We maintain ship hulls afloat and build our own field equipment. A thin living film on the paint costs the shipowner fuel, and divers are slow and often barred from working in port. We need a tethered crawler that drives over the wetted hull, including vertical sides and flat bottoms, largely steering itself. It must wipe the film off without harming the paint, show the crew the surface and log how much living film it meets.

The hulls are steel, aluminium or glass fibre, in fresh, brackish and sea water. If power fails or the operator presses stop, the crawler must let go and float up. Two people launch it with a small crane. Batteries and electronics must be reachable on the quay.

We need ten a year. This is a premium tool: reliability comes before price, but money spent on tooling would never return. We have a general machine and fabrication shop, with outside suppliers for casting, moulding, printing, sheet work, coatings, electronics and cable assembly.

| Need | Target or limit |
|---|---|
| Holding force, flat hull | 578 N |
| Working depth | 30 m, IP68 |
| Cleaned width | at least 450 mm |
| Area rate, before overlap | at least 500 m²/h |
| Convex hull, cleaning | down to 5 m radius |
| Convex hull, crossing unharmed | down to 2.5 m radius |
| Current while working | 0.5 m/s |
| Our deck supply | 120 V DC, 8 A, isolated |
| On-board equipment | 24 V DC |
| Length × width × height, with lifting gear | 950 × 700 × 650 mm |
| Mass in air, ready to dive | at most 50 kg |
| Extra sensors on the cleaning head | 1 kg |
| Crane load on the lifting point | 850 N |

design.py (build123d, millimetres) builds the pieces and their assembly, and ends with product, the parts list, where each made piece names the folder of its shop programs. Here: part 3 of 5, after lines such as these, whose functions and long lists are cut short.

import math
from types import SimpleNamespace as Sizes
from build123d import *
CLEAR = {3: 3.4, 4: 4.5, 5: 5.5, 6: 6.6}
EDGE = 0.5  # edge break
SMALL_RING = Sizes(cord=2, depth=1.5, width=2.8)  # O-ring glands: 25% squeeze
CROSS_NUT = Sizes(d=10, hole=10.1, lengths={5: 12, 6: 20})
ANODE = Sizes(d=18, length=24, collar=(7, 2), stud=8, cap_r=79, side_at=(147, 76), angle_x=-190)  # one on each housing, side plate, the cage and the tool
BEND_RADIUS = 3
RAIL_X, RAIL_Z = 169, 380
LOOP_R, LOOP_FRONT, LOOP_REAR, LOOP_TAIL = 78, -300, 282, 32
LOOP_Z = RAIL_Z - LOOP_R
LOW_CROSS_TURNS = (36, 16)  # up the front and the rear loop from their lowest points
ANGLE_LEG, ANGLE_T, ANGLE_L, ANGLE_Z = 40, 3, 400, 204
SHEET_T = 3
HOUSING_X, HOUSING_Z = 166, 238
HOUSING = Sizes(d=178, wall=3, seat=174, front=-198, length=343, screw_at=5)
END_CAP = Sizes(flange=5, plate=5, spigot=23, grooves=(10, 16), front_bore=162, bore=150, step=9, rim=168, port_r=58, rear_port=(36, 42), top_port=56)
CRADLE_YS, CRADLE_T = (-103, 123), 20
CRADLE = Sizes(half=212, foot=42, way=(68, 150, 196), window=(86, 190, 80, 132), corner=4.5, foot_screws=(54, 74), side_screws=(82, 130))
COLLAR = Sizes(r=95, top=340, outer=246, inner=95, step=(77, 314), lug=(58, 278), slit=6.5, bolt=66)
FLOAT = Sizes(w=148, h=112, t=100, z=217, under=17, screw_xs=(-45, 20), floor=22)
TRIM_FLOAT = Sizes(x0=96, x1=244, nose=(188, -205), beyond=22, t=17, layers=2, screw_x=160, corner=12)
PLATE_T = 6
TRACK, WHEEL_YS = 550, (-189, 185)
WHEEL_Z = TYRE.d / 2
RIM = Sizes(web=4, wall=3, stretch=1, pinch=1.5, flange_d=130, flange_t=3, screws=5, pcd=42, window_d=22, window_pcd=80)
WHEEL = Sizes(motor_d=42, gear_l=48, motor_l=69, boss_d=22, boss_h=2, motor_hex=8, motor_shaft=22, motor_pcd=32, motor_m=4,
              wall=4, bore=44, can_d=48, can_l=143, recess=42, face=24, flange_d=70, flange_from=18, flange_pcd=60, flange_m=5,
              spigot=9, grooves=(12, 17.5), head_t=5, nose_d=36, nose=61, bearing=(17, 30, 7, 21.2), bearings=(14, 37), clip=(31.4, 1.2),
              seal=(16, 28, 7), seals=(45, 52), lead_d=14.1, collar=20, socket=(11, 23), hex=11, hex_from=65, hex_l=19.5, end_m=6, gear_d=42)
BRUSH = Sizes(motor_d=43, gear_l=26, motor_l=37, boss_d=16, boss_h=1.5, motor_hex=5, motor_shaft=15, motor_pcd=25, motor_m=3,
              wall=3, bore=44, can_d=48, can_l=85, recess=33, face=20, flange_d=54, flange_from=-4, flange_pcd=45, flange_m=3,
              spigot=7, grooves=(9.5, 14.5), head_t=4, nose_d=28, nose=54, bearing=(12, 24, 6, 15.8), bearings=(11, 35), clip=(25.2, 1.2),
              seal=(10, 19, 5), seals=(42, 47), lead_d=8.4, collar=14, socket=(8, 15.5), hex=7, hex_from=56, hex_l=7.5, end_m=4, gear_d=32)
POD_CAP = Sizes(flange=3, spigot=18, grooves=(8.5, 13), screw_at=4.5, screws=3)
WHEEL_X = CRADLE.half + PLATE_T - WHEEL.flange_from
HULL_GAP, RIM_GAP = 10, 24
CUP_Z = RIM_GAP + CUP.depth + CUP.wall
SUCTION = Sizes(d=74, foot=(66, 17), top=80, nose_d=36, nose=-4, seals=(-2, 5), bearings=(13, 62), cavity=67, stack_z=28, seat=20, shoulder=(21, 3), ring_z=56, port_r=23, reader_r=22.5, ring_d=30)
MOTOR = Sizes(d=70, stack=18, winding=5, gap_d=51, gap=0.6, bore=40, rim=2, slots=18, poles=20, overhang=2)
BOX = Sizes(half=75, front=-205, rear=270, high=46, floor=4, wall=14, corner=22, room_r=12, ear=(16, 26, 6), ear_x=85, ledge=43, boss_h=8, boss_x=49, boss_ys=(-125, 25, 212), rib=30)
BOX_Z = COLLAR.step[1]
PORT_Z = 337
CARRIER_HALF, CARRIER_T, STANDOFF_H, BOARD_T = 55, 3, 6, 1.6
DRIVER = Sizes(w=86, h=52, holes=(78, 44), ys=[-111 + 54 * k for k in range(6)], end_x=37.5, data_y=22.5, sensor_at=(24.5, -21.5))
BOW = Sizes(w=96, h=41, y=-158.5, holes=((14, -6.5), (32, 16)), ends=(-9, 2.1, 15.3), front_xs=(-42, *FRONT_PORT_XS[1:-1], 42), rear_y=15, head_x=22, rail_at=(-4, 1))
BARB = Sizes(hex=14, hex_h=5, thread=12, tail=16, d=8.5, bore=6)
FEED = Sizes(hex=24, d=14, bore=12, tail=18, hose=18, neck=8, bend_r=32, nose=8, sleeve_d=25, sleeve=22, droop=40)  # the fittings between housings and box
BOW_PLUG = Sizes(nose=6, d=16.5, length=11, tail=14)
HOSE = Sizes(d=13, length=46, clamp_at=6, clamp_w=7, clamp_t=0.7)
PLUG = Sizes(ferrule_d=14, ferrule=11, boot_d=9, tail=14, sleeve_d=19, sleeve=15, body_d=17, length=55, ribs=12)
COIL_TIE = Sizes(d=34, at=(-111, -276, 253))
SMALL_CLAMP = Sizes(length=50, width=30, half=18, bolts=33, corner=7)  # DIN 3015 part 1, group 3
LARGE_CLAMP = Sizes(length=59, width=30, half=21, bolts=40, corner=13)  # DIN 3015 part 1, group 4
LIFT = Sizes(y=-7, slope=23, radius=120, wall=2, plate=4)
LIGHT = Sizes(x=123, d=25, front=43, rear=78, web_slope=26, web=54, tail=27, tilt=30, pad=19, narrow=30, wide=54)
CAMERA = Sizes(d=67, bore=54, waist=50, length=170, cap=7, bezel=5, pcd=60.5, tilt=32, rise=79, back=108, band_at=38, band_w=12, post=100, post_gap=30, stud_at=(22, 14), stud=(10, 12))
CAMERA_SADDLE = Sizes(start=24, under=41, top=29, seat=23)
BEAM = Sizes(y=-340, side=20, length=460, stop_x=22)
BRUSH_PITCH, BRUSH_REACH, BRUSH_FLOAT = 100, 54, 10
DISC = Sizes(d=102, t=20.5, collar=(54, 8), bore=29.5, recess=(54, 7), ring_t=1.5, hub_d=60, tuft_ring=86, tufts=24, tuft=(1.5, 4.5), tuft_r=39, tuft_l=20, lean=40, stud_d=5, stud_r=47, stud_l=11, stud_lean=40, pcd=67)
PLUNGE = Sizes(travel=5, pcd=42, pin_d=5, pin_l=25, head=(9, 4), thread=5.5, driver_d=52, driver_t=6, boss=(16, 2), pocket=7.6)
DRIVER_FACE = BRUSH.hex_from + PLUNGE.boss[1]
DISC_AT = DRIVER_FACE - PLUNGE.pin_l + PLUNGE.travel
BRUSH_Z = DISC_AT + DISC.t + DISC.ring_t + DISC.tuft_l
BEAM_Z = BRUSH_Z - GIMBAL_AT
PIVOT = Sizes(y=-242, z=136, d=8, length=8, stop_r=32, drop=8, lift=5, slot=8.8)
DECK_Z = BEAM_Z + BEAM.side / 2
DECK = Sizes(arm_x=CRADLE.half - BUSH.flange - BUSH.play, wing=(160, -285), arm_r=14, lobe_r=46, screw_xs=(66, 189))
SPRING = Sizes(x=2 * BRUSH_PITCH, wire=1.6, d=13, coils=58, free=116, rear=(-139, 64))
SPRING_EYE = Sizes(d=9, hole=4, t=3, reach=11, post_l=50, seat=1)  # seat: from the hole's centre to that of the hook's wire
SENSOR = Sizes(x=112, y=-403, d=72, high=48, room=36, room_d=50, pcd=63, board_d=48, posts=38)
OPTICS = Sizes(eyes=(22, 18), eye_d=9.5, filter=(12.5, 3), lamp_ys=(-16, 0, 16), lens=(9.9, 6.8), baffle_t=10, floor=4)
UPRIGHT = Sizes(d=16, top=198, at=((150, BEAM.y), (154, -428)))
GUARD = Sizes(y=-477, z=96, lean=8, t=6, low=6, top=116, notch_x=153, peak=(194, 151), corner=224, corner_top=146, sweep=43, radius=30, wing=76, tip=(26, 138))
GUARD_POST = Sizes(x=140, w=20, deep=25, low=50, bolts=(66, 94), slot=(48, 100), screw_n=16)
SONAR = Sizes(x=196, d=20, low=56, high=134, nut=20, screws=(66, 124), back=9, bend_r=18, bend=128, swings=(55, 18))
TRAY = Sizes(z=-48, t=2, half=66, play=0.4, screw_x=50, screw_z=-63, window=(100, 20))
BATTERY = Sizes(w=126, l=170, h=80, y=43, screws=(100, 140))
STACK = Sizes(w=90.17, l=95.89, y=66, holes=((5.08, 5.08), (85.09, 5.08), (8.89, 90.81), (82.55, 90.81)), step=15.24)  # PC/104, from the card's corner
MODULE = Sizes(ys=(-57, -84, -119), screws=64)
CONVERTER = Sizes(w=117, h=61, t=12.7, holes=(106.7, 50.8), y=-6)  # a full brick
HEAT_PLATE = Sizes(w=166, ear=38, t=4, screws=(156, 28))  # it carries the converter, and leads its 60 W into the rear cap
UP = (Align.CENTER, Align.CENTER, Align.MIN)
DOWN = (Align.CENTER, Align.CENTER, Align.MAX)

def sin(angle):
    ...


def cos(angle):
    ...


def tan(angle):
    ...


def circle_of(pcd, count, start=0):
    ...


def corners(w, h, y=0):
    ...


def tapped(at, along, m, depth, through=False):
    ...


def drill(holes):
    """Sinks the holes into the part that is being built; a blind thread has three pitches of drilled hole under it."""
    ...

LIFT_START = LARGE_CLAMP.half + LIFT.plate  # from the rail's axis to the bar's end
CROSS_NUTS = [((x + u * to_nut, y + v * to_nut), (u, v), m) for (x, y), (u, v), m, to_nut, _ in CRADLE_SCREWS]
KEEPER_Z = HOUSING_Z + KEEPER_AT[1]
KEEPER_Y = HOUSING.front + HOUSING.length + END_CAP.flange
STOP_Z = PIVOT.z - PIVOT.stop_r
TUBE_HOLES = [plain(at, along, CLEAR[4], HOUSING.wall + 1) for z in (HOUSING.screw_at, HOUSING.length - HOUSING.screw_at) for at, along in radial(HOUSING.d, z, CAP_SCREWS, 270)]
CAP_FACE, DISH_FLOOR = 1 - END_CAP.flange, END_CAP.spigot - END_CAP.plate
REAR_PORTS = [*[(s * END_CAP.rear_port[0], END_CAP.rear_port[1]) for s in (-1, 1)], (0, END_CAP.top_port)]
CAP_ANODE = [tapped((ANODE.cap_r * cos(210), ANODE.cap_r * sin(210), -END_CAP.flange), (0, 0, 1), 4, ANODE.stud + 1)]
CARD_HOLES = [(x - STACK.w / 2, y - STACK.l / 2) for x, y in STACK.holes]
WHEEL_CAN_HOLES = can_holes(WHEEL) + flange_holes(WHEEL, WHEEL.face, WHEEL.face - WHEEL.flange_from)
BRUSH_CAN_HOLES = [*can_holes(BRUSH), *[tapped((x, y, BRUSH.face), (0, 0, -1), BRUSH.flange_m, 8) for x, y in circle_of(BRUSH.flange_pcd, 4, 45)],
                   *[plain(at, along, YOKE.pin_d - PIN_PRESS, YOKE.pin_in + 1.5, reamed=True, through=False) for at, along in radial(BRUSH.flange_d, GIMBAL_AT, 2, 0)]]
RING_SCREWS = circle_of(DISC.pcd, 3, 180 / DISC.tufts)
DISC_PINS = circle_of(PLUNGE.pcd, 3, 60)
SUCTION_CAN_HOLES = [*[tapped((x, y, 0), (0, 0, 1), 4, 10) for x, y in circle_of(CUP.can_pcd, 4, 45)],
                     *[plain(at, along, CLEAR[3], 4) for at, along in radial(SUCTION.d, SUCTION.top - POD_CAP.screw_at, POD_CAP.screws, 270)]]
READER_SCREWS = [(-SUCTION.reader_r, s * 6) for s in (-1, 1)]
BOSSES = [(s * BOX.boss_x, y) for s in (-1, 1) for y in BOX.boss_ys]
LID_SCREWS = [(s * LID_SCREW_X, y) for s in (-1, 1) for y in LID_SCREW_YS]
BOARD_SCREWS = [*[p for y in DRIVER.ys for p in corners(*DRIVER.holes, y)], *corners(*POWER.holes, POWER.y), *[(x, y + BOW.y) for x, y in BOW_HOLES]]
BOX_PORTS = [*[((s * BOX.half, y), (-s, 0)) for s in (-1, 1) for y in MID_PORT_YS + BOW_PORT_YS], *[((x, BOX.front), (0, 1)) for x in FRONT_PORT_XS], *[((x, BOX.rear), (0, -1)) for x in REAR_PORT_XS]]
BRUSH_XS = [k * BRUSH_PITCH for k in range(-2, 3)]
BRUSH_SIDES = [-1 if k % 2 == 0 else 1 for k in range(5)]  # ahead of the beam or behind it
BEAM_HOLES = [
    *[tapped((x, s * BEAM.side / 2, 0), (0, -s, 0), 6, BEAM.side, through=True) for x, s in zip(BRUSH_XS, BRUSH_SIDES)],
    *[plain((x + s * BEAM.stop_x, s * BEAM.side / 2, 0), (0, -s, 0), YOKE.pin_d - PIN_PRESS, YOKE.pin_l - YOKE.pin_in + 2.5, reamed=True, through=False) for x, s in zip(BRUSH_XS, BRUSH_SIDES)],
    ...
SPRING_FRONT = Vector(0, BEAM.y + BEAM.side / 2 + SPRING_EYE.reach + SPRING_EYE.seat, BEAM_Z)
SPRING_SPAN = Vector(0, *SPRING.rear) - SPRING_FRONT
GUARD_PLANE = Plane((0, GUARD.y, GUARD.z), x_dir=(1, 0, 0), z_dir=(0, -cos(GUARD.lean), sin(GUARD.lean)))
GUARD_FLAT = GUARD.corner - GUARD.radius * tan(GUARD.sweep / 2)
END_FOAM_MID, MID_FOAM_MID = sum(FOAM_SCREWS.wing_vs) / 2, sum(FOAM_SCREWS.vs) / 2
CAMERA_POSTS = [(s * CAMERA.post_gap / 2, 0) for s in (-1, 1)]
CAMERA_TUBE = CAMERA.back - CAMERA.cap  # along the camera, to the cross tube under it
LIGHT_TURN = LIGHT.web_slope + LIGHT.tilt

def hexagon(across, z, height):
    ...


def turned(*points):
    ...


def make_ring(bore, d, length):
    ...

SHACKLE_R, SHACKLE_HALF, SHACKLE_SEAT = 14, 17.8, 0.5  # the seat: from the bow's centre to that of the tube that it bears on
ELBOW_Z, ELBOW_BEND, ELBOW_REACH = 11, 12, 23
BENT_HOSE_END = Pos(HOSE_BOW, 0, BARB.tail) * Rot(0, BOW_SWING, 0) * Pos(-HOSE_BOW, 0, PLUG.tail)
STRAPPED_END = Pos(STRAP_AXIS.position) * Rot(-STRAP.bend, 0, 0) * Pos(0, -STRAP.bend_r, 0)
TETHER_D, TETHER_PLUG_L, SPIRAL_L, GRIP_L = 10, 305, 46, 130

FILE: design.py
def make_stator():
    with BuildPart() as stator:
        add(make_ring(MOTOR.gap_d, MOTOR.d, MOTOR.stack))
        with PolarLocations(MOTOR.gap_d / 2, MOTOR.slots):
            Box(2.4, 1.2, MOTOR.stack, align=UP, mode=Mode.SUBTRACT)
    return stator.part


def make_winding():
    with BuildPart() as winding:
        add(turned((MOTOR.gap_d + 2.6, 0), (MOTOR.d - 2 * MOTOR.rim, 0), (MOTOR.d - 2 * MOTOR.rim, MOTOR.winding, 1.5), (MOTOR.gap_d + 2.6, MOTOR.winding, 1.5)))
        with Locations((0, 0, 1.5)), PolarLocations(MOTOR.d / 2 - 5, MOTOR.slots):
            Box(10, 1, MOTOR.winding, align=UP, mode=Mode.SUBTRACT)
    return winding.part


def make_rotor():
    d, length = MOTOR.gap_d - 2 * MOTOR.gap, MOTOR.stack + 2 * MOTOR.overhang
    with BuildPart() as rotor:
        add(make_ring(MOTOR.bore, d, length))
        with PolarLocations(d / 2, MOTOR.poles):
            Box(5, 0.5, length, align=UP, mode=Mode.SUBTRACT)
    return rotor.part


def make_encoder_reader():
    with BuildPart() as reader:
        with Locations((-SUCTION.reader_r + 1.5, 0, 0)):
            Box(11, 19, 5, align=DOWN)
        with Locations(*READER_SCREWS):
            Cylinder(CLEAR[3] / 2, 5, align=DOWN, mode=Mode.SUBTRACT)
    return reader.part


def make_tuft_ring():
    """Each tuft is a flat fan of bristles that leans outward."""
    (thick, wide), splay = DISC.tuft, DISC.tuft_l * tan(DISC.lean)
    with BuildPart(mode=Mode.PRIVATE) as tuft:
        with BuildSketch(), Locations((DISC.tuft_r, 0)):
            Rectangle(thick / cos(DISC.lean), wide)
        extrude(amount=math.hypot(splay, DISC.tuft_l), dir=(splay, 0, DISC.tuft_l))
    with BuildPart() as ring:
        add(Pos(0, 0, -DISC.ring_t) * make_ring(DISC.hub_d, DISC.tuft_ring, DISC.ring_t))
        with PolarLocations(0, DISC.tufts):
            add(tuft.part)
        with Locations(*RING_SCREWS):
            Cylinder(CLEAR[3] / 2, DISC.ring_t, align=DOWN, mode=Mode.SUBTRACT)
    return ring.part


def make_shroud_ring():
    splay = DISC.stud_l * tan(DISC.stud_lean)
    with BuildPart(mode=Mode.PRIVATE) as stud:
        with BuildSketch(), Locations((DISC.stud_r, 0)):
            Circle(DISC.stud_d / 2)
        extrude(amount=math.hypot(splay, DISC.stud_l), dir=(splay, 0, DISC.stud_l))
    with BuildPart() as ring:
        add(Pos(0, 0, -DISC.ring_t) * make_ring(DISC.tuft_ring, DISC.d, DISC.ring_t))
        with PolarLocations(0, DISC.tufts):
            add(stud.part)
    return ring.part


# ---------------------------------------------------------------- electrics
def make_battery():
    with BuildPart() as battery:
        Box(BATTERY.w, BATTERY.l, BATTERY.h, align=UP)
        fillet(battery.edges().filter_by(Axis.Y), 6)
        drill(unit_screws(corners(*BATTERY.screws), 4))
    return battery.part


def unit_screws(spots, m):
    return [tapped((x, y, 0), (0, 0, 1), m, 8, through=True) for x, y in spots]


MODULE_FEET = [(s * MODULE.screws / 2, 0) for s in (-1, 1)]


def make_module(width, length, height):
    """A cased unit on a foot with two tapped holes."""
    with BuildPart() as module:
        with BuildSketch():
            RectangleRounded(MODULE.screws + 14, length, 5)
        extrude(amount=9)
        Box(width, length - 4, height, align=UP)
        chamfer(module.edges().group_by(Axis.Z)[-1], 2)
        drill(unit_screws(MODULE_FEET, 4))
    return module.part


def make_converter():
    c = CONVERTER
    with BuildPart() as converter:
        with BuildSketch():
            RectangleRounded(c.w, c.h, 3)
            with Locations(*corners(*c.holes)):
                Circle(CLEAR[3] / 2, mode=Mode.SUBTRACT)
        extrude(amount=c.t)
    return converter.part


def make_stack_card(chip):
    with BuildPart() as card:
        Box(STACK.w, STACK.l, BOARD_T, align=UP)
        with Locations((-6, -8, BOARD_T)):
            Box(chip, chip, 6, align=UP)
        with Locations((0, STACK.l / 2 - 7, BOARD_T), (0, 7 - STACK.l / 2, BOARD_T)):
            Box(56, 8, 10, align=UP)  # the stack's bus and the ports
        with Locations(*CARD_HOLES):
            Cylinder(1.6, BOARD_T, align=UP, mode=Mode.SUBTRACT)
    return card.part


def make_filter():
    d, t = OPTICS.filter
    return turned((0, 0), (d, 0), (d, t), (0, t))


def make_lens():
    """It stands on the board over its lamp, and gathers the light by reflection in its cone."""
    d, high = OPTICS.lens
    return turned((5.2, 0), (6.4, 0), (d, high - 2), (d, high, 0.3), (0, high), (0, 2.8), (5.2, 2.8))


def make_camera_module():
    with BuildPart() as module:
        Box(38, 26, BOARD_T, align=UP)
        Box(20, 20, 9, align=UP)
        Cylinder(4, 12, align=UP)
        with Locations((0, 0, 9)):
            Cylinder(8, 15, align=UP)
        with Locations(*CAMERA_POSTS):
            Cylinder(1.6, BOARD_T, align=UP, mode=Mode.SUBTRACT)
    return module.part


def make_camera_band():
    """A worm-drive band round the camera and the saddle's tongue."""
    r, half, low = CAMERA.d / 2, SMALL_CLAMP.width / 2, -CAMERA_SADDLE.under
    touch = math.degrees(math.atan2(low, half) + math.acos(r / math.hypot(low, half)))
    x, y = r * cos(touch), r * sin(touch)
    with BuildPart() as band:
        with BuildSketch():
            with BuildLine():
                ThreePointArc((x, y), (0, r), (-x, y))
                Polyline((-x, y), (-half, low), (half, low), (x, y))
            inside = make_face()
            offset(amount=0.7)
            add(inside, mode=Mode.SUBTRACT)
        extrude(amount=CAMERA.band_w)
        with Locations(Rot(0, 0, 135) * Pos(r + 4.4, 0, CAMERA.band_w / 2) * Rot(90, 0, 0)):
            Box(8.2, CAMERA.band_w, 14)
            Cylinder(3.4, 16, align=DOWN)
    return band.part


def make_light():
    """It shines along +z; the clamp sits at z = 0."""
    d, rear = LIGHT.d, -LIGHT.rear
    with BuildPart() as light:
        add(turned((0, rear - 27), (17, rear - 27, 2), (19, rear - 16), (16, rear - 16), (16, rear), (d, rear, 1), (d, LIGHT.front, EDGE), (d - 4, LIGHT.front), (d - 4, LIGHT.front - 2), (0, LIGHT.front - 2)))
        hexagon(20, rear - 16, 7)
        hexagon(20, rear - 5, 5)
    return light.part


def sonar_screws():
    return [tapped((0, SONAR.back, v), (0, -1, 0), 4, 8, through=True) for v in SONAR.screws]


def make_sonar():
    """A small ranging head that stands along z behind the guard, with a flat toward it."""
    s = SONAR
    with BuildPart() as sonar:
        add(turned((0, s.low), (s.d, s.low, 2), (s.d, s.low + 20), (s.d - 4, s.low + 22), (s.d - 4, s.low + 34), (s.d, s.low + 36), (s.d, s.high, 1), (0, s.high)))
        split(bisect_by=Plane((0, s.back, 0), z_dir=(0, 1, 0)), keep=Keep.BOTTOM)
        drill(sonar_screws())
    return sonar.part


def make_sonar_nut():
    with BuildPart() as nut:
        add(turned((0, SONAR.high), (SONAR.d - 2.4, SONAR.high), (SONAR.d - 2.4, SONAR.high + SONAR.nut, 2), (0, SONAR.high + SONAR.nut)))
    return nut.part


BOOT_END = Pos(SONAR.bend_r, 0, 8) * Rot(0, SONAR.bend, 0) * Pos(-SONAR.bend_r, 0, 0)


def make_sonar_boot():
    """The moulded bend in which the sonar's hose begins."""
    with BuildPart() as boot:
        with BuildSketch(mode=Mode.PRIVATE) as section:
            Circle(HOSE.d / 2)
        extrude(section.sketch, 8)
        revolve(Pos(0, 0, 8) * section.sketch, Axis((SONAR.bend_r, 0, 8), (0, 1, 0)), SONAR.bend)
    return boot.part


# ================================================================ where the units stand
def frame(origin, z_dir, x_dir=None):
    return Location(Plane(origin, x_dir=x_dir, z_dir=z_dir))


def up(z):
    return Pos(0, 0, z)


def down(z):
    return Pos(0, 0, z) * Rot(180, 0, 0)


def spots(points, place):
    return [Pos(*p) * place for p in points]


def heads(holes, lift=0):
    """Where screws sit that go into these holes."""
    return [frame(Vector(h["at"]) - Vector(h["along"]) * lift, -Vector(h["along"])) for h in holes]


def within(frames, *places):
    return [f * p for f in frames for p in places or [Location()]]


def copies(piece, frames, *places):
    return [place * piece for place in within(frames, *places)]


def rings(starts, ring=SMALL_RING):
    return [up(z + ring.width / 2) for z in starts]


def point(place, *local):
    return [round(v, 3) for v in (place * Pos(*local)).position]


def way(place, *local):
    return [round(v, 5) for v in ((place * Pos(*local)).position - place.position).normalized()]


SIDES = (-1, 1)
FLIP = Rot(180, 0, 0)
WHEELS = [frame((s * WHEEL_X, y, WHEEL_Z), (s, 0, 0), (0, s, 0)) for y in WHEEL_YS for s in SIDES]
WHEEL_CAPS = within(WHEELS, up(-WHEEL.can_l))
WHEEL_ELBOWS = within(WHEEL_CAPS, Rot(0, 0, 90) * down(-POD_CAP.flange))
SIDE_PLATES = [frame((x, 0, 0), (1, 0, 0), (0, 1, 0)) for x in (-CRADLE.half - PLATE_T, CRADLE.half)]
CRADLES = [frame((0, y, 0), (0, -1, 0), (1, 0, 0)) for y in CRADLE_YS]
FLOATS = within(CRADLES[:1], *[Pos(0, FLOAT.z, 0) * turn * up(CRADLE_T / 2) for turn in (Rot(0, 180, 0), Location())])
SIDE_FOAMS = [Pos(0, sum(CRADLE_YS) / 2, 0) * Rot(0, 0, 180)]
TRIM_FLOATS = [up(CUP_Z - (k + 1) * TRIM_FLOAT.t) for k in range(TRIM_FLOAT.layers)]
COLLAR_SEATS = [Pos(s * COLLAR.bolt, y, COLLAR.lug[1]) for y in CRADLE_YS for s in SIDES]
KEEPERS = [frame((0, KEEPER_Y, KEEPER_Z), (0, 1, 0), (1, 0, 0))]
CROSS_NUT_SEATS = {size: within(CRADLES, *[frame((*at, 0), (0, 0, 1), (*along, 0)) for at, along, m in CROSS_NUTS if m == size]) for size in CROSS_NUT.lengths}
RAILS = [Pos(s * RAIL_X, 0, 0) for s in SIDES]
SPIGOTS = within(RAILS, up(RAIL_Z) * Rot(-90, 0, 0))
GUSSETS = [Pos(s * RAIL_X, y, COLLAR.top) * Rot(0, 0, turn) for y, turn in zip(CRADLE_YS, (-90, 90)) for s in SIDES]
SUCTIONS = [Pos(0, y, CUP_Z) * Rot(0, 0, turn) for y, turn in zip(CRADLE_YS, (0, 180))]
SKIRTS = within(SUCTIONS, up(HULL_GAP - CUP_Z))
SUCTION_LIDS = within(SUCTIONS, down(SUCTION.top))
SUCTION_ELBOWS = within(SUCTIONS, Pos(SUCTION.port_r, 0, SUCTION.top + POD_CAP.flange) * Rot(0, 0, 90))

HOUSINGS = [frame((s * HOUSING_X, HOUSING.front, HOUSING_Z), (0, 1, 0), (-1, 0, 0)) for s in SIDES]
FRONT_CAPS = HOUSINGS
REAR_CAPS = within(HOUSINGS, up(HOUSING.length) * Rot(0, 180, 0))
HEAT_PLATES = within(REAR_CAPS[:1], up(END_CAP.spigot))
TRAYS = [Pos(s * HOUSING_X, HOUSING.front + HOUSING.length / 2 + 0.5, HOUSING_Z + TRAY.z) for s in SIDES]

BATTERY_TRAY, COMPUTER_TRAY = TRAYS[:1], TRAYS[1:]
STACK_LEVELS = [STACK.step + k * (STACK.step + BOARD_T) for k in range(3)]
HOUSING_PORTS = within(REAR_CAPS, Pos(*REAR_PORTS[2], 0) * down(DISH_FLOOR))
HOUSING_PLUGS = within(HOUSING_PORTS, up(BARB.hex_h))
OUTER_PORTS, INNER_PORTS = ([cap * Pos(*port, 0) * down(DISH_FLOOR) for cap, port in zip(REAR_CAPS, ports)] for ports in (REAR_PORTS, REAR_PORTS[1::-1]))
VENTS = within(FRONT_CAPS, Pos(0, END_CAP.port_r, 0) * down(CAP_FACE))

BOXES = [up(BOX_Z)]
BOARD_Z = BOX_Z + BOX.floor + BOX.boss_h + CARRIER_T + STANDOFF_H
LID_Z = BOX_Z + BOX.high
PORTS = [frame((*at, PORT_Z), (-along[0], -along[1], 0), (0, -1, 0) if along[0] else (1, 0, 0)) for at, along in BOX_PORTS]
STUBS = within(PORTS[:12], up(BARB.hex_h))
MID_STUBS, BOW_STUBS = STUBS[0:4] + STUBS[6:10], STUBS[4:6] + STUBS[10:12]
PLUGS = within(MID_STUBS, up(HOSE.length)) + within(BOW_STUBS, BENT_HOSE_END)
PLUGS = [p * Rot(0, 0, 180 * (p.position.X < 0)) for p in PLUGS]
PLUG_END = 2 * PLUG.ferrule + PLUG.length
STRAPPED, HOSED, CABLED = [1, 2, 3, 5, 6, 7], [0, 4, 8], [9, 10, 11]  # the last three go on in black cable
PLUG_TAILS = within(PLUGS, up(PLUG_END))
BOX_BARBS, BOX_ELBOWS = PORTS[:12] + PORTS[19:20], [PORTS[18] * Rot(0, 0, 180 - FEED.droop), PORTS[20] * Rot(0, 0, FEED.droop)]
BOW_SOCKETS = PORTS[12:18]
BOW_PLUGS = within(BOW_SOCKETS, up(BARB.hex_h))

LOW_CROSSES = [Pos(0, y + s * LOOP_R * sin(turn), LOOP_Z - LOOP_R * cos(turn)) * Rot(s * turn, 0, 0) for y, s, turn in zip((LOOP_FRONT, LOOP_REAR), SIDES, LOW_CROSS_TURNS)]
BOW_TUBE = LOW_CROSSES[0].position
ANGLES = [Pos(0, LOOP_FRONT + 1, ANGLE_Z)]
LIFT_CLAMPS = [frame((s * RAIL_X, LIFT.y, RAIL_Z), (-s * cos(LIFT.slope), 0, sin(LIFT.slope)), (s * sin(LIFT.slope), 0, cos(LIFT.slope))) for s in SIDES]
LIFT_BOLTS = [(s * LARGE_CLAMP.bolts / 2, 0) for s in SIDES]
CLAMP_BOLTS = [(s * SMALL_CLAMP.bolts / 2, 0) for s in SIDES]
SHACKLES = [LIFT_CLAMPS[0] * up(LIFT_START + 22) * Rot(0, 90, 0) * Rot(0, 0, 90) * Rot(0, -15, 0), Pos(BOW_TUBE) * Pos(84, 0, 0) * Rot(98, 0, 0) * Rot(0, 0, 90)]
SHACKLES = within(SHACKLES, up(SHACKLE_SEAT))
SHACKLE_REACH, HOOK_REACH = 36, 88
HOOKS = [Pos(0, LIFT.y, RAIL_Z + RAIL_X * tan(LIFT.slope) - LIFT.radius * (1 / cos(LIFT.slope) - 1) + SHACKLE_SEAT - 0.05) * Rot(0, 0, 90)]
LIGHT_FEET = [frame(BOW_TUBE + Vector(s * LIGHT.x, 0, 0), (0, sin(LIGHT.web_slope), cos(LIGHT.web_slope)), (0, -cos(LIGHT.web_slope), sin(LIGHT.web_slope))) for s in SIDES]
LIGHT_CLAMPS = within(LIGHT_FEET, Pos(LIGHT.web, 0, SMALL_CLAMP.half - BEND_RADIUS) * Rot(0, LIGHT_TURN, 0) * Pos(LIGHT.pad, 0, BEND_RADIUS + SHEET_T + SMALL_CLAMP.half) * Rot(0, 0, 90))
LIGHTS = within(LIGHT_CLAMPS, Rot(90, 0, 0))
CAMERAS = [frame(BOW_TUBE, (0, -cos(CAMERA.tilt), -sin(CAMERA.tilt)), (1, 0, 0)) * Pos(0, CAMERA.rise, -CAMERA_TUBE)]
CAMERA_FEET = within(CAMERAS, Pos(0, -CAMERA.rise, CAMERA_TUBE) * Rot(90, 0, 0) * Rot(0, 0, 90))
CAMERA_ELBOWS = within(CAMERAS, Rot(0, 0, 180) * down(-CAMERA.cap))
TETHER_PLUGS = [frame((113, 150, 389), (-31, -305, -10))]
GRIPS = [frame((-250, 12, 398), (-35, -102, -70))]
STRAPS = [PLUG_TAILS[2], PLUG_TAILS[6]]

BRUSHES = [frame((x, BEAM.y + s * BRUSH_REACH, BRUSH_Z), (0, 0, -1), (1, 0, 0)) for x, s in zip(BRUSH_XS, BRUSH_SIDES)]
BRUSH_CAPS = within(BRUSHES, up(-BRUSH.can_l))
BRUSH_PORTS = within(BRUSH_CAPS, down(-POD_CAP.flange))
BRUSH_ELBOWS = [port * Rot(0, 0, turn) for port, turn in zip(BRUSH_PORTS[1:4], (90, 55, 90))]  # the middle hose bows out sideways, with slack for the tool's drop
ARMS = [Pos(x, BEAM.y + s * BRUSH_REACH, BEAM_Z) * Rot(0, 0, 90 + 90 * s) for x, s in zip(BRUSH_XS, BRUSH_SIDES)]
BEAMS = [Pos(0, BEAM.y, BEAM_Z)]
DECK_TOP = DECK_Z + SHEET_T
DISCS = within(BRUSHES, up(DISC_AT))
DISC_SPRINGS = within(BRUSHES, *spots(DISC_PINS, up(DRIVER_FACE - PLUNGE.pin_l)))
PIVOTS = [frame((s * CRADLE.half, PIVOT.y, z), (-s, 0, 0)) for z in (PIVOT.z, STOP_Z) for s in SIDES]
BUSHES = within(PIVOTS[:2], down(CRADLE.half - DECK.arm_x))
SPRING_EYES = [frame((s * SPRING.x, BEAM.y + BEAM.side / 2, BEAM_Z), (0, 1, 0), (0, 0, 1)) for s in SIDES]
SPRING_POSTS = [frame((s * SPRING.x, SPRING.rear[0] + SPRING_EYE.seat + SPRING_EYE.reach, SPRING.rear[1]), (0, -1, 0), (0, 0, 1)) for s in SIDES]
POST_SEATS = within(CRADLES[:1], *[Pos(s * SPRING.x, SPRING.rear[1], 0) for s in SIDES])
SPRINGS = [frame(SPRING_FRONT + Vector(s * SPRING.x, 0, 0), SPRING_SPAN, (1, 0, 0)) for s in SIDES]
ANGLE_ANODE = ANGLES[0] * Pos(ANODE.angle_x, ANGLE_LEG / 2, 0)
ANODES = [*[frame((s * CRADLE.half, *ANODE.side_at), (-s, 0, 0)) for s in SIDES], *within(REAR_CAPS, *heads(CAP_ANODE)), *within(BEAMS, *heads(BEAM_HOLES[-1:])), ANGLE_ANODE * FLIP]
SENSORS = [Pos(s * SENSOR.x, SENSOR.y, DECK_TOP) for s in SIDES]
SENSOR_BOARD_Z = SENSOR.room - 10
BAFFLES = within(SENSORS, down(SENSOR_BOARD_Z - BOARD_T))
SENSOR_ELBOWS = [p * up(SENSOR.high) * Rot(0, 0, turn) for p, turn in zip(SENSORS, (80, 100))]
UPRIGHTS = [Pos(s * x, y, DECK_TOP) for x, y in UPRIGHT.at for s in SIDES]
GUARDS = [Location(GUARD_PLANE)]
POSTS = within(GUARDS, *[Pos(s * GUARD_POST.x, 0, 0) for s in SIDES])
GUARD_PLATES = [up(UPRIGHT.top + PLATE_T) * Rot(0, 180, 0), up(UPRIGHT.top)]
WINGS = within(GUARDS, *[Pos(s * GUARD_FLAT, 0, -GUARD.radius) * Rot(0, s * GUARD.sweep, 0) * up(GUARD.radius) for s in SIDES])
BEHIND = [Rot(0, 0, 180) * Rot(-90, 0, 0), Rot(-90, 0, 0)]  # left and right: y points back from the guard's inner face
END_FOAMS = [w * Pos(0, END_FOAM_MID, 0) * turn for w, turn in zip(WINGS, BEHIND)]
MID_FOAMS = within(GUARDS, *[Pos(0, MID_FOAM_MID, 0) * turn for turn in BEHIND])
SONARS = within(GUARDS, *[Pos(s * SONAR.x, 0, -SONAR.back) * Rot(-90, 0, 0) * Rot(0, 0, 180) for s in SIDES])

SONAR_BOOTS = [at * up(SONAR.high + SONAR.nut) * Rot(0, 0, turn) for at, turn in zip(SONARS, (180 + SONAR.swings[0], -SONAR.swings[1]))]
END_CLAMPS = [*within(SONAR_BOOTS, up(EDGE)), TETHER_PLUGS[0] * up(-2 - HOSE.clamp_w)]
CAMERA_TAILS = within(CAMERA_ELBOWS, up(ELBOW_Z) * Rot(0, 90, 0) * up(ELBOW_BEND))

# ================================================================ how it goes together
def of(name, unit=0, count=1):
    """The copies of a piece that belong to one unit, which has count of them."""
    return [f"{name}-{unit * count + k + 1}" for k in range(count)]


def put(names, place, local, travel):
    return {"put": names, "from": way(place, *local), "travel": travel}


def first(names):
    return {"put": names}


def group(name, steps, place, local, travel):
    return [{"group": name, "steps": steps}, put(["@" + name], place, local, travel)]


def one_by_one(names, places, travel):
    return [put([name], place, OUT, travel) for name, place in zip(names, places)]


def stretched(names):
    return [{"put": [name], "in_place": "opened"} for name in names]


OUT, IN, AFT, FORE, WORLD = (0, 0, 1), (0, 0, -1), (0, 1, 0), (0, -1, 0), Location()
WHEEL_CAP_SCREWS, BRUSH_CAP_SCREWS = heads(WHEEL_CAN_HOLES[4:7]), heads(BRUSH_CAN_HOLES[4:7])
SUCTION_LID_SCREWS, TUBE_SCREWS = heads(SUCTION_CAN_HOLES[4:]), heads(TUBE_HOLES)


def bearing(kind, k):
    return [f"{kind} bearing inner ring-{k + 1}", f"{kind} bearing outer ring-{k + 1}"]


def pod_steps(kind, k, at):
    shaft = [first(of(f"{kind} shaft", k)), put(bearing(kind, 2 * k), at, IN, 15), put(bearing(kind, 2 * k + 1), at, OUT, 50)]
    head = [first(of(f"{kind} head", k)), *stretched(of(f"{kind} head O-ring", k, 2)), *[put([n], at, IN, 55) for n in of(f"{kind} seal", k, 2)[::-1]],
            *group(f"{kind} spindle {k + 1}", shaft, at, IN, 80), put(of(f"{kind} circlip", k), at, IN, 10)]
    return [first(of(f"{kind} can", k)), put([f"{kind} {part}-{k + 1}" for part in ("gearhead", "motor", "gearhead shaft")], at, IN, 175), put(of(f"{kind} motor screw", k, 4), at, OUT, 35),
            *group(f"{kind} head {k + 1}", head, at, OUT, 25),
            *group(f"{kind} cap {k + 1}", [first(of(f"{kind} cap", k)), *stretched(of(f"{kind} cap O-ring", k, 2))], at, IN, 25)]


def side_steps(side):
    steps = [first(of("Side plate", side)), put(of("Anode", side), ANODES[side], OUT, 12)]
    for k in (side, side + 2):
        at = WHEELS[k]
        steps += [*group(f"wheel drive {k + 1}", pod_steps("Wheel", k, at), at, OUT, 175), put(of("Wheel flange screw", k, 4), at, OUT, 24),
                  *one_by_one(of("Wheel cap screw", k, 3), within([at], *WHEEL_CAP_SCREWS), 10), put(of("Wheel elbow", k), at, IN, 15)]
    return group(f"side {side + 1}", steps, WHEELS[side], OUT, 200) + [put(of("Side plate screw", side, 4), WHEELS[side], OUT, 30)]


def wheel_steps(k):
    at, (inner, outer) = WHEELS[k], of("Rim half", k, 2)
    wheel = [first(of("Wheel hub", k)), put([inner], at, OUT, 20), put(of("Tyre", k), at, OUT, 60), put([outer], at, OUT, 30), put(of("Rim screw", k, RIM.screws), at, OUT, 30)]
    return [*group(f"wheel {k + 1}", wheel, at, OUT, 45), put(of("Wheel washer", k), at, OUT, 20), put(of("Wheel screw", k), at, OUT, 30)]


def suction_steps(k):
    at = SUCTIONS[k]
    rotor = [first(of("Suction shaft", k)), put(of("Rotor hub", k), at, OUT, 50), put(of("Suction rotor", k), at, OUT, 50), put(of("Encoder ring", k), at, OUT, 20),
             put(bearing("Suction", 2 * k), at, IN, 50), put(bearing("Suction", 2 * k + 1), at, OUT, 10)]
    lid = [first(of("Suction lid", k)), *stretched(of("Suction lid O-ring", k, 2)), put(of("Encoder reader", k), at, IN, 10), put(of("Encoder screw", k, 2), at, IN, 15)]
    unit = [first(of("Suction can", k)), *[put([n], at, OUT, 90) for n in of("Suction seal", k, 2)], put(of("Suction stator", k) + of("Suction winding", k, 2), at, OUT, 60),
            *group(f"rotor {k + 1}", rotor, at, OUT, 110), *group(f"suction lid {k + 1}", lid, at, OUT, 30),
            *one_by_one(of("Suction lid screw", k, 3), within([at], *SUCTION_LID_SCREWS), 10), put(of("Suction elbow", k), at, OUT, 15),
            put(of("Suction cup", k), at, IN, 30), put(of("Suction can screw", k, 4), at, IN, 45), put(of("Skirt", k), at, IN, 20), put(of("Skirt band", k), at, IN, 35)]
    return [*group(f"suction unit {k + 1}", unit, at, IN, 160), put(of("Cup screw", k, 4), at, IN, 55),
            put(of("Impeller", k), at, IN, 30), put(of("Impeller washer", k), at, IN, 15), put(of("Impeller screw", k), at, IN, 25)]


def housing_steps(k):
    at, screws = HOUSINGS[k], of("Housing screw", k, 6)
    converter = []
    if k == 0:
        converter = [put([name], at, IN, 10) for name in ("Heat plate-1", "Converter-1")] + [put(of("Heat plate screw", 0, 4) + of("Converter screw", 0, 4), at, IN, 20)]
        load = [{"put": ["Battery-1"], "path": [[0, -15, 0], [0, 0, 90]]}, put(["Main fuse-1", "Fuse block-1", "Contactor-1"], WORLD, OUT, 10),
                put(of("Battery screw", 0, 4) + of("Module screw", 0, 6), WORLD, IN, 10)]
    else:
        load = [put(["Gyro-1", "Attitude sensor-1"], WORLD, OUT, 10), put(of("Module screw", 0, 10)[6:], WORLD, IN, 10), put(of("Stack standoff", 0, 4), WORLD, OUT, 10), put(of("Stack screw", 0, 4), WORLD, IN, 10),
                put(["Support card-1"], WORLD, OUT, 10), put(of("Stack standoff", 1, 4), WORLD, OUT, 10), put(["Gate array card-1"], WORLD, OUT, 10),
                put(of("Stack standoff", 2, 4), WORLD, OUT, 10), put(["Processor card-1"], WORLD, OUT, 10), put(of("Stack nut", 0, 4), WORLD, OUT, 10)]
    rear = [first(of("Rear cap", k)), *stretched(of("Rear cap O-ring", k, 2)), put(of("Housing barb", k), at, OUT, 15),
            put([("Isolator-1", "Test plug-1")[k], ("Charge socket-1", "Depth sensor-1")[k]], at, OUT, 20), put(of("Rear port nut", k, 2) + of("Bulkhead nut", k), at, IN, 25),
            put(of("Anode", k + 2), at, OUT, 12), *converter, put(of("Tray", k), at, IN, 10), put(of("Tray screw", k, 2), at, IN, 10), *load]
    front = [first(of("Front cap", k)), *stretched(of("Front cap O-ring", k, 2)), put(of("Relief valve", k), at, IN, 15), put(of("Relief valve nut", k), at, OUT, 25)]
    housing = [first(of("Housing tube", k)), *group(f"rear end {k + 1}", rear, at, OUT, 400), *group(f"front end {k + 1}", front, at, IN, 30),
               *one_by_one(screws[3:], within([at], *TUBE_SCREWS[3:]), 10)]
    return [*group(f"housing {k + 1}", housing, at, OUT, 350), *one_by_one(screws[:3], within([at], *TUBE_SCREWS[:3]), 10), put(of("Housing plug", k), at, OUT, 12)]


def box_steps():
    boards = len(BOARD_SCREWS)
    carrier = [first(["Board carrier-1"]), put(of("Board standoff", 0, boards), WORLD, OUT, 10), put(of("Driver board", 0, 6) + ["Power board-1", "Bow board-1"], WORLD, OUT, 10),
               put(of("Board screw", 0, boards), WORLD, OUT, 10)]
    box = [first(["Junction box-1"]), *one_by_one(of("Box elbow", 0, 2) + of("Box barb", 0, len(BOX_BARBS)) + of("Bow socket", 0, 6), BOX_ELBOWS + BOX_BARBS + BOW_SOCKETS, 15),
           put(["Compensator-1"], WORLD, IN, 15),
           *group("boards", carrier, WORLD, OUT, 45), put(of("Carrier screw", 0, len(BOSSES)), WORLD, OUT, 45),
           *group("lid", [first(["Box lid-1"]), *stretched(["Lid O-ring-1"]), put(["Bleed valve-1"], WORLD, OUT, 15)], WORLD, OUT, 10),
           put(of("Lid washer", 0, len(LID_SCREWS)), WORLD, OUT, 5), put(of("Lid screw", 0, len(LID_SCREWS)), WORLD, OUT, 18)]
    steps = [*group("junction box", box, WORLD, OUT, 120), put(of("Box screw", 0, 4), WORLD, OUT, 30), *one_by_one(of("Bow plug", 0, 6), BOW_PLUGS, 10)]
    for k, (stub, plug) in enumerate(zip(MID_STUBS + BOW_STUBS, PLUGS)):
        steps += [put([STUB_HOSES[k]], stub, OUT, 20), put(of("Box side clamp", k), plug, OUT, 20), put(connector(k), plug, OUT, 18)]
    for k, (hose, n) in enumerate(zip(OUTER_HOSES, STRAPPED + HOSED)):
        steps += [put(of("Outer clamp", k), PLUGS[n], OUT, 20), put([hose], PLUGS[n], OUT, 18)]
    return steps + [{"put": [name], "in_place": "tied"} for name in of("Strap", 0, 2)]


STUB_HOSES, OUTER_HOSES = of("Stub hose", 0, 8) + of("Bent stub hose", 0, 4), of("Strapped hose", 0, 6) + of("Outer hose", 0, 3)


def connector(k):
    return of("Connector body", k) + (of("Connector ferrule", k + CABLED[0]) + of("Connector boot", k - CABLED[0]) if k in CABLED else of("Connector ferrule", k, 2))


BOW_TUBES, HOOP_TUBES = of("Cross tube", 0, 4)[::2], of("Cross tube", 0, 4)[1::2]


def cage_steps():
    rails = [[first(of("Rail", k)), put(of("Hoop spigot", k), WORLD, AFT, 70), *[{"put": [f"Gusset-{n}"], "along": f"Rail-{k + 1}"} for n in (k + 1, k + 3)]] for k in (0, 1)]
    hoop = [first(["Rear loop-1"]), put(HOOP_TUBES, WORLD, (1, 0, 0), 15), put(["Rear loop-2"], WORLD, (1, 0, 0), 15)]
    weldment = [*rails[0], put(BOW_TUBES, WORLD, (1, 0, 0), 15), *group("right rail", rails[1], WORLD, (1, 0, 0), 15), put(["Front angle-1"], WORLD, AFT, 35),
                put(["Anode-6"], WORLD, IN, 12), put(["Anode nut-1"], WORLD, OUT, 8)]
    steps = [*weldment, {**put(["Shackle-2"], WORLD, OUT, 200), "turn": {"at": list(BOW_TUBE), "axis": [1, 0, 0], "angle": 82}}, put(["Tow block-1"], SHACKLES[1], OUT, 25),
             put(["Shackle pin-2"], SHACKLES[1], (1, 0, 0), 40), put(["Trim foam-1"], WORLD, (0, 1, 0), 40), put(of("Trim screw", 0, 2), WORLD, IN, 20),
             put(["Camera saddle-1"], CAMERA_FEET[0], IN, 15), put(["Camera clamp-1"], CAMERA_FEET[0], OUT, 15), put(of("Camera clamp screw", 0, 2), CAMERA_FEET[0], IN, 80),
             put(of("Camera clamp nut", 0, 2), CAMERA_FEET[0], OUT, 12)]
    for k, at in enumerate(LIGHT_FEET):
        upper, lower = of("Bracket clamp", k, 2)
        steps += [put([upper], at, OUT, 15), put([lower], at, IN, 15), put(of("Light bracket", k), at, OUT, 10), put(of("Bracket screw", k, 2), at, OUT, 55), put(of("Bracket nut", k, 2), at, IN, 15)]
    bar = [first(["Lifting bar-1"]), *[put(of("Lifting plate", k), at, IN, 10) for k, at in enumerate(LIFT_CLAMPS)]]
    steps += [put([n], at, local, 15) for k, at in enumerate(LIFT_CLAMPS) for n, local in zip(of("Lifting clamp", k, 2), (OUT, IN))] + group("lifting bar", bar, WORLD, OUT, 60)
    for k, at in enumerate(LIFT_CLAMPS):
        steps += [{"put": of("Lifting screw", k, 2), "path": [[63 * v for v in way(at, *OUT)], [0, -50, 0], [0, 0, 150]]}, put(of("Lifting washer", k, 2), at, IN, 15), put(of("Lifting nut", k, 2), at, IN, 15)]
    for bow, pin, at in (("Shackle-1", "Shackle pin-1", SHACKLES[0]), ("Lifting hook-1", "Shackle pin-3", HOOKS[0])):
        steps += [put([bow], at, IN, 250), put([pin], at, (1, 0, 0), 40)]
    return [*group("cage", steps, WORLD, OUT, 200), put(of("Gusset washer", 0, 8), WORLD, OUT, 200), put(of("Gusset screw", 0, 8), WORLD, OUT, 200),
            *group("rear hoop", hoop, WORLD, AFT, 130), *[{"put": of("Hoop screw", k, 2), "path": [[0, 0, -22], [150 * s, 0, 0]]} for k, s in enumerate(SIDES)]]


def brush_steps(k):
    at, arm = BRUSHES[k], ARMS[k]
    brush = [first(of("Brush disc", k)), put(of("Tuft ring", k) + of("Shroud ring", k), at, OUT, 10), put(of("Brush ring screw", k, 3), at, OUT, 30), put(of("Disc driver", k), at, OUT, 30),
             put(of("Disc spring", k, 3), at, IN, 12), put(of("Disc pin", k, 3), at, IN, 35)]
    pod = [*pod_steps("Brush", k, at), put(of("Brush head screw", k, 4), at, OUT, 15), *one_by_one(of("Brush cap screw", k, 3), within([at], *BRUSH_CAP_SCREWS), 10), put([BRUSH_FITTINGS[k]], at, IN, 15)]
    fit = [put(of("Roll stop pin", k), arm, (0, -1, 0), 12), put(of("Brush arm", k), arm, (0, -1, 0), 12), put(of("Roll screw", k), arm, (0, -1, 0), 28),
           *group(f"brush drive {k + 1}", pod, arm, (0, -1, 0), 45), *[put([n], arm, (s, 0, 0), 18) for n, s in zip(of("Pitch pin", k, 2), SIDES)]]
    return fit, [*group(f"brush {k + 1}", brush, at, OUT, 38), put(of("Brush washer", k), at, OUT, 25), put(of("Brush screw", k), at, OUT, 30)]


BRUSH_FITTINGS = ["Brush barb-1", *of("Brush elbow", 0, 3), "Brush barb-2"]


def window_steps(k, at, local):
    return group(f"window {k + 1}", [first(of("Window", k)), *stretched(of("Window O-ring", k, 2))], at, local, 18)


def tool_steps():
    front, deck = GUARDS[0], [first(["Tool deck-1"]), *one_by_one(of("Pivot bush", 0, 2), BUSHES, 10)]
    steps = [first(["Tool beam-1"]), *[step for k in range(5) for step in brush_steps(k)[0]], *group("deck", deck, WORLD, OUT, 120), put(of("Deck screw", 0, 4), WORLD, OUT, 15),
             put(of("Spring eye", 0, 2), WORLD, AFT, 12), put(["Anode-5"], ANODES[4], OUT, 12), put(["Foam plate-1"], WORLD, IN, 10), put(of("Foam plate screw", 0, 2), WORLD, IN, 15),
             put(["Tool foam-1"], WORLD, OUT, 30), put(of("Tool foam washer", 0, 2), WORLD, OUT, 45), put(of("Tool foam screw", 0, 2), WORLD, OUT, 145), put(of("Tool foam nut", 0, 2), WORLD, IN, 12)]
    for k, at in enumerate(SENSORS):
        head = [first(of("Fluorometer case", k)), put(of("Fluorometer standoff", k, 2), at, IN, 45), put(of("Fluorometer board", k), at, IN, 30), put(of("Fluorometer baffle", k), at, IN, 30),
                put(of("Fluorometer filter", k, 4) + of("Fluorometer lens", k, 3), at, IN, 30), put(of("Fluorometer board screw", k, 2), at, IN, 35), *window_steps(k, at, IN), put(of("Fluorometer elbow", k), at, OUT, 15)]
        steps += [*group(f"fluorometer {k + 1}", head, at, OUT, 10), put(of("Fluorometer screw", k, 3), at, IN, 15)]
    steps += [put(of("Upright", 0, 4), WORLD, OUT, 10), put(of("Beam screw", 0, 2), WORLD, IN, 40), put(of("Upright screw", 0, 2), WORLD, IN, 20), put(of("Guard plate", 0, 2), WORLD, OUT, 10),
              put(of("Guard post", 0, 2), WORLD, IN, 10), put(of("Guard plate washer", 0, 6), WORLD, OUT, 5), put(of("Guard plate screw", 0, 6), WORLD, OUT, 25)]
    guard = [first(["Guard-1"]), put(of("Middle foam", 0, 2) + of("Sonar", 0, 2) + of("Sonar nut", 0, 2) + of("Sonar boot", 0, 2), front, IN, 10), *stretched(of("End clamp", 0, 2)),
             put(of("Tie block", 0, 5), front, OUT, 10), put(of("Tie block screw", 0, 5), front, OUT, 25),
             put(of("Tie block nut", 0, 5), front, IN, 10), put(of("Middle foam screw", 0, 4) + of("Sonar screw", 0, 4), front, OUT, 25)]
    for k, wing in enumerate(WINGS):
        guard += [put(of("End foam", k), wing, IN, 10), put(of("End foam screw", k, 4), wing, OUT, 25)]
    steps += [*group("guard", guard, front, OUT, 90), put(of("Guard washer", 0, 4), front, OUT, 5), put(of("Guard screw", 0, 4), front, OUT, 20), *[step for k in range(5) for step in brush_steps(k)[1]]]
    return [*group("tool", steps, WORLD, (0, -1, 0), 120), *one_by_one(of("Pivot screw", 0, 4), PIVOTS, 22), put(of("Tool spring", 0, 2), WORLD, IN, 30)]


def outfit_steps():
    at = CAMERAS[0]
    inside = [first(["Camera cap-1"]), *stretched(of("Camera cap O-ring", 0, 2)), put(of("Camera standoff", 0, 2), at, OUT, 10), put(["Camera module-1"], at, OUT, 10),
              put(of("Camera module screw", 0, 2), at, OUT, 10), put(["Camera elbow-1"], at, IN, 15), *[put([name], CAMERA_TAILS[0], OUT, 15) for name in ("Camera hose-1", "End clamp-4")]]
    camera = [first(["Camera body-1"]), *window_steps(2, at, OUT), put(["Camera bezel-1"], at, OUT, 10), put(of("Bezel screw", 0, 4), at, OUT, 15),
              *group("camera inside", inside, at, IN, 160), put(of("Camera cap screw", 0, 4), at, IN, 20), put(of("Camera stud", 0, 2), at, IN, 10)]
    steps = [*group("camera", camera, at, (0, 1, 0), 20), put(["Camera band-1"], at, IN, 75)]
    for k, at in enumerate(LIGHT_CLAMPS):
        upper, lower = of("Light clamp", k, 2)
        steps += [*[put(names, at, OUT, 20) for names in ([lower], of("Light", k), [upper], of("Light plate", k))], put(of("Light screw", k, 2), at, OUT, 55), put(of("Light nut", k, 2), at, IN, 12)]
    return steps + [{"put": [name], "in_place": "tied"} for name in of("Cable tie", 0, 2)] + [{"put": ["Tether connector-1"], "path": [[-72, 0, 18], [45, 450, 15]]}, put(["End clamp-3"], TETHER_PLUGS[0], IN, 15)]


def cradle_steps():
    steps = [first(of("Cradle", 0, 2)), put(of("Cross nut", 0, len(CROSS_NUT_SEATS[5])) + of("Gusset cross nut", 0, len(CROSS_NUT_SEATS[6])), WORLD, FORE, 25)]
    for k, at in enumerate(FLOATS):
        steps += [put(of("Buoyancy block", k), at, OUT, 10), put(of("Buoyancy block screw", k, 2), at, OUT, FLOAT.t)]
        steps += group(f"spring post {k + 1}", [first(of("Spring post", k)), put(of("Spring post nut", k), WORLD, AFT, 45)], WORLD, FORE, 45)
    screws = of("Side foam screw", 0, 4)
    return [*steps, put(of("Spring post washer", 0, 2), WORLD, AFT, 20), put(of("Spring post lock nut", 0, 2), WORLD, AFT, 20),
            put(["Side foam-1"], WORLD, (-1, 0, 0), 130), put(screws[:2], WORLD, AFT, 40), put(screws[2:], WORLD, FORE, 40)]


def keeper_steps():
    """The keeper places both housings before their collars are drawn shut."""
    return [put(of("Keeper spacer", 0, 2), WORLD, AFT, 25), put(["Keeper-1"], WORLD, AFT, 10), put(of("Keeper screw", 0, 2) + of("Keeper bolt", 0, 2), WORLD, AFT, 60),
            put(of("Keeper washer", 0, 2), WORLD, FORE, 15), put(of("Keeper nut", 0, 2), WORLD, FORE, 15),
            *[put(of(name, 0, 4), WORLD, OUT, 125) for name in ("Collar washer", "Collar spring", "Collar screw")]]


def trim_steps():
    return [*[put([name], WORLD, IN, 20) for name in of("Trim float", 0, TRIM_FLOAT.layers)], put(of("Trim float washer", 0, 2), WORLD, IN, 5), put(of("Trim float screw", 0, 2), WORLD, IN, 55)]


ORDER = [*cradle_steps(),
         *housing_steps(0), *housing_steps(1), *keeper_steps(), *side_steps(0), *side_steps(1),
         *suction_steps(0), *suction_steps(1), *box_steps(), *cage_steps(), *tool_steps(),
         *[step for k in range(4) for step in wheel_steps(k)], *outfit_steps(), *trim_steps()]

# ================================================================ cables
# Supply: the tether brings 120 V DC, 8 A, from an isolated supply with a breaker and an insulation monitor at the surface. Its pair of 1.5 mm2 passes the power board
#   and goes on to the converter in the battery's housing, which holds the battery at 28 V with up to 32 A, through a 40 A fuse in the fuse block.
#   Grooming takes about 29 A, so it goes on for as long as the tether is fed. The battery gives what is more: 48 A with every drive at its rating, 89 A with all at their peak.
#   The battery, 21 to 29.4 V, feeds the power board through its 80 A main fuse, the contactor and four cores of 6 mm2. Every unit takes 18 to 36 V.
#     left wheels and right wheels, 10 A each: two driver boards, 2 A and 4 A peak each;
#     front impeller and rear impeller, 20 A each: one driver board, 7 A at 1,500 rpm and 0.9 N m, where it holds with about 300 N; 10 A rated, 18 A peak;
#     left and middle brushes, 25 A, and right brushes, 20 A: the bow board, where each brush has a fuse of 7.5 A ahead of its hose and its 10 A contacts.
#       A brush takes 3.5 A and 7 A peak, and its controller is built in.
#   One oil-filled hose takes the three phases, the Hall sensors and the encoder from each driver to its motor.
#   Sensor rail, 3 A fuse in the fuse block, through one pole of the isolator: the computer stack, which gives gyro, attitude sensor and depth sensor
#     their 5 V, and through two resetting fuses on the bow board the lights, and the fluorometers, sonars and camera.
#   Charging ashore: socket, then a 10 A fuse and a blocking diode in the fuse block, so that the socket's pins are dead.
# Data: drivers, brushes, fluorometers and sonars talk to the computer over one RS-485 pair. Beside the power the tether has three pairs: link, video and stop.
#   The camera's video has a pair of its own through bow board and power board, straight into the tether.
# Stop: the contactor's coil is fed from the surface, through the stop button, the tether and the isolator's second pole. Nothing on board can feed it,
#   so the button, a cut tether or a flooded plug drops every drive, and the vehicle lets go and floats up. The button cuts the 120 V too.
# There are no brakes: in water the vehicle weighs nothing, and gearheads and controllers hold the wheels.
# 2.8 l of silicone oil fill the box, the hoses and the motors' cans, and take their heat to the walls. It is drawn in under vacuum at the lid's valve, so that no air stays
#   in the cans. The compensator keeps it 0.1 bar above the sea; from 0 to 55 C the oil takes 150 of its 400 ml.
# Housings, camera and fluorometer heads are dry behind potted fittings, and each black cable is potted into its ferrule.
HOSE_LOOK, TETHER_LOOK, FLEX_LOOK, WIRE_LOOK = (HOSE.d, "#c9d21a plastic"), (TETHER_D, "#f2e21c plastic"), (6.5, "black rubber"), (4, "black rubber")
RED_LOOK, LEAD_LOOK, LANYARD_LOOK, TIE_LOOK = (4, "#c0281e plastic"), (2, "#c0281e plastic"), (1.5, "stainless steel"), (2.5, "black plastic")
FEED_LOOK, FEED_CORES, HEAVY_RED, HEAVY_BLACK = (FEED.hose, HOSE_LOOK[1]), (10.4, "black rubber"), (6, RED_LOOK[1]), (6, "black rubber")


def mouth(place, z, sense=1, straight=0):
    """Where a cable leaves a fitting, which way, and how far it lies straight on the fitting's tail."""
    return point(place, 0, 0, z), way(place, 0, 0, sense), straight


def barb_tail(place):
    return mouth(place, BARB.hex_h, 1, BARB.tail)


def bow_tail(k):
    return mouth(BOW_PLUGS[k], BOW_PLUG.length, 1, BOW_PLUG.tail)


def elbow_tail(place):
    return mouth(place * up(ELBOW_Z) * Rot(0, 90, 0), ELBOW_BEND, 1, ELBOW_REACH - ELBOW_BEND)


def plug_tail(k):
    if k in STRAPPED:
        return mouth(PLUG_TAILS[k] * STRAPPED_END, 0)
    return mouth(PLUG_TAILS[k], PLUG.tail) if k in HOSED else mouth(PLUG_TAILS[k], 0, 1, PLUG.tail)


def inner_mouth(place):
    return mouth(place, -BARB.thread, -1)


def terminal(at, toward):
    return at, toward, 0


def cable(look, start, end, *via, off="frame", on=("frame",)):
    """From one mouth to another through these points; off: the body that it leaves; on: those that carry its last points."""
    def straight(at, along, length):
        return [Vector(at), Vector(at) + Vector(along) * length][:1 + (length > 0)]

    head, tail = straight(*start), straight(*end)[::-1]
    track = [head[-1], *map(Vector, via), tail[0]]
    legs = [(b - a).normalized() for a, b in zip(track, track[1:])]
    ways = [Vector(start[1])] * len(head) + [a + b for a, b in zip(legs, legs[1:])] + [-Vector(end[1])] * len(tail)
    carriers = [off] * len(head) + ["frame"] * (len(via) + 1 - len(on)) + [*on[:-1]] + [on[-1]] * len(tail)
    return {"d": look[0], "finish": look[1],
            "through": [[body, [round(v, 2) for v in p], [round(v, 4) for v in w.normalized()]] for body, p, w in zip(carriers, head + track[1:-1] + tail, ways)]}


def spliced(before, after):
    """One cable that runs on through a sleeve."""
    return {**before, "through": before["through"] + after["through"]}


def lead(place, start, end, body="frame", look=WIRE_LOOK):
    """A straight run along a unit's axis."""
    return cable(look, mouth(place, start, end - start), mouth(place, end, start - end), off=body, on=(body,))


def elbow_lead(place, body):
    return cable(WIRE_LOOK, mouth(place, -BARB.thread, 1, BARB.thread + ELBOW_Z - ELBOW_BEND), mouth(place * up(ELBOW_Z) * Rot(0, 90, 0), ELBOW_BEND, -1), off=body, on=(body,))


def whole(runs):
    """Runs of one size that meet end to end are one cable."""
    def ways(run):
        return run["through"], [[body, at, [-v for v in along]] for body, at, along in reversed(run["through"])]

    cables = []
    for run in runs:
        for _ in ("start", "end"):
            for other, mine, theirs in ((c, a, b) for c in cables if c["d"] == run["d"] in (WIRE_LOOK[0], FEED_CORES[0]) for a in ways(run) for b in ways(c)):
                if math.dist(mine[-1][1], theirs[0][1]) < 0.1:
                    cables.remove(other)
                    run = {**run, "through": mine + theirs[1:]}
                    break
        cables.append(run)
    return cables


WIRE_Z = BOARD_Z + BOARD_T + 5
LOW_WIRE_Z = WIRE_Z - 2.5


def board_end(side, y):
    """A terminal at one short end of a board."""
    return terminal((side * DRIVER.w / 2, y, WIRE_Z), (side, 0, 0))


def block_top(tray, x, y, z, toward=OUT):
    return terminal(point(tray[0], x, y, z), toward)


def bow_end(side, k):
    """The lamp's plug, the brush's terminal or the supply's at one end of the bow board."""
    return terminal((side * BOW.w / 2, BOW.y + BOW.ends[k], WIRE_Z if k else LOW_WIRE_Z), (side, 1, 0))


def bow_top(x, y, toward):
    return terminal((x, BOW.y + y, WIRE_Z + 3), toward)


def converter_lead(x):
    return terminal(point(HEAT_PLATES[0], x, CONVERTER.y + CONVERTER.h / 2, HEAT_PLATE.t + CONVERTER.t / 2), OUT)


FUSE_Y, FUSE_BLOCK_Y, CONTACTOR_Y = MODULE.ys
PACK_FRONT, STACK_FRONT, INBOARD = BATTERY.y - BATTERY.l / 2, STACK.y - STACK.l / 2 + 3, (-1, 0, 0)
COIL_TIE_RING = [point(Pos(COIL_TIE.at), 0, y, z) for y, z in circle_of(COIL_TIE.d, 8, 270)]

RUNS = [
    # wheels
    cable(HOSE_LOOK, plug_tail(2), elbow_tail(WHEEL_ELBOWS[0]), (-266, -23, 290), (-272, -27, 235), (-271, -30, 160), (-239, -32, 96), (-170, -36, 81), (-89, -43, 88), (-47, -62, 142), (-35, -109, 178), (-40, -167, 171)),
    cable(HOSE_LOOK, plug_tail(6), elbow_tail(WHEEL_ELBOWS[1]), (265, -23, 290), (269, -27, 235), (261, -32, 170), (231, -34, 114), (170, -38, 98), (100, -47, 112),
          (48, -70, 154), (35, -109, 177), (40, -167, 169)),
    cable(HOSE_LOOK, plug_tail(0), elbow_tail(WHEEL_ELBOWS[2]), (-254, 43, 323), (-276, 27, 276), (-274, 27, 200), (-254, 50, 111), (-190, 62, 83), (-93, 66, 84), (-55, 77, 147), (-43, 122, 181), (-41, 167, 168)),
    cable(HOSE_LOOK, plug_tail(4), elbow_tail(WHEEL_ELBOWS[3]), (253, 44, 323), (273, 25, 277), (266, 28, 200), (244, 58, 131), (190, 67, 103), (119, 71, 111), (64, 81, 157),
          (44, 123, 180), (40, 166, 167)),
    # impellers
    cable(HOSE_LOOK, plug_tail(1), elbow_tail(SUCTION_ELBOWS[1]), (-265, 1, 290), (-270, -6, 235), (-270, -12, 160), (-240, -14, 94), (-170, -12, 84), (-90, -1, 88), (-35, 36, 141)),
    cable(HOSE_LOOK, plug_tail(5), elbow_tail(SUCTION_ELBOWS[0]), (265, 1, 290), (269, -6, 235), (261, -12, 170), (231, -15, 114), (170, -12, 99), (100, -7, 112),
          (41, -29, 146)),
    # brushes
    cable(HOSE_LOOK, plug_tail(3), barb_tail(BRUSH_PORTS[0]), (-266, -47, 290), (-272, -48, 235), (-271, -48, 160), (-239, -49, 96), (-170, -50, 81), (-93, -56, 84), (-57, -73, 139), (-53, -115, 178),
          (-62, -178, 186), (-100, -225, 206), (-150, -238, 236), (-185, -272, 258), (-199, -312, 263), (-202, -361, 248), on=("brush drive 1",)),
    cable(HOSE_LOOK, bow_tail(1), elbow_tail(BRUSH_ELBOWS[0]), (-34, -287, 334), (-36, -308, 306), (-33, -301, 271), (-30, -263, 244), (-43, -233, 228),
          (-68, -221, 204), (-91, -234, 186), on=("brush drive 2",)),
    cable(HOSE_LOOK, bow_tail(3), elbow_tail(BRUSH_ELBOWS[1]), (4, -270, 329), (2, -295, 306), (10, -307, 283), (49, -309, 229), (52, -322, 203), (42, -342, 184), on=("brush drive 3",)),
    cable(HOSE_LOOK, bow_tail(4), elbow_tail(BRUSH_ELBOWS[2]), (36, -286, 332), (37, -306, 305), (33, -300, 271), (29, -263, 244), (43, -233, 227), (68, -221, 203),
          (91, -235, 186), on=("brush drive 4",)),
    cable(HOSE_LOOK, plug_tail(7), barb_tail(BRUSH_PORTS[4]), (266, -47, 290), (272, -48, 235), (263, -52, 170), (229, -55, 118), (170, -56, 109), (103, -58, 135),
          (62, -82, 165), (53, -124, 183), (73, -190, 183), (85, -215, 205), (102, -226, 277), (135, -246, 299), (188, -306, 271), (202, -358, 244), on=("brush drive 5",)),
    # fluorometers
    cable(HOSE_LOOK, plug_tail(8), elbow_tail(SENSOR_ELBOWS[0]), (-250, -167, 323), (-274, -161, 284), (-280, -126, 239), (-281, -85, 197), (-272, -66, 140), (-236, -65, 93),
          (-180, -73, 82), (-142, -103, 94), (-131, -152, 124), (-136, -200, 140), (-144, -270, 144), (-120, -332, 143), on=("tool",)),
    cable(FLEX_LOOK, plug_tail(10), elbow_tail(SENSOR_ELBOWS[1]), (241, -181, 328), (244, -229, 301), (219, -254, 280), (186, -249, 254), (160, -241, 200), (139, -279, 159),
          (114, -335, 140), on=("tool",)),
    # sonars
    cable(HOSE_LOOK, bow_tail(2), mouth(SONAR_BOOTS[0] * BOOT_END, 0), (-14, -276, 322), (-23, -320, 284), (-25, -354, 256), (-27, -397, 226), (-51, -417, 215),
          (-95, -413, 216), (-144, -398, 236), on=("tool", "tool")),
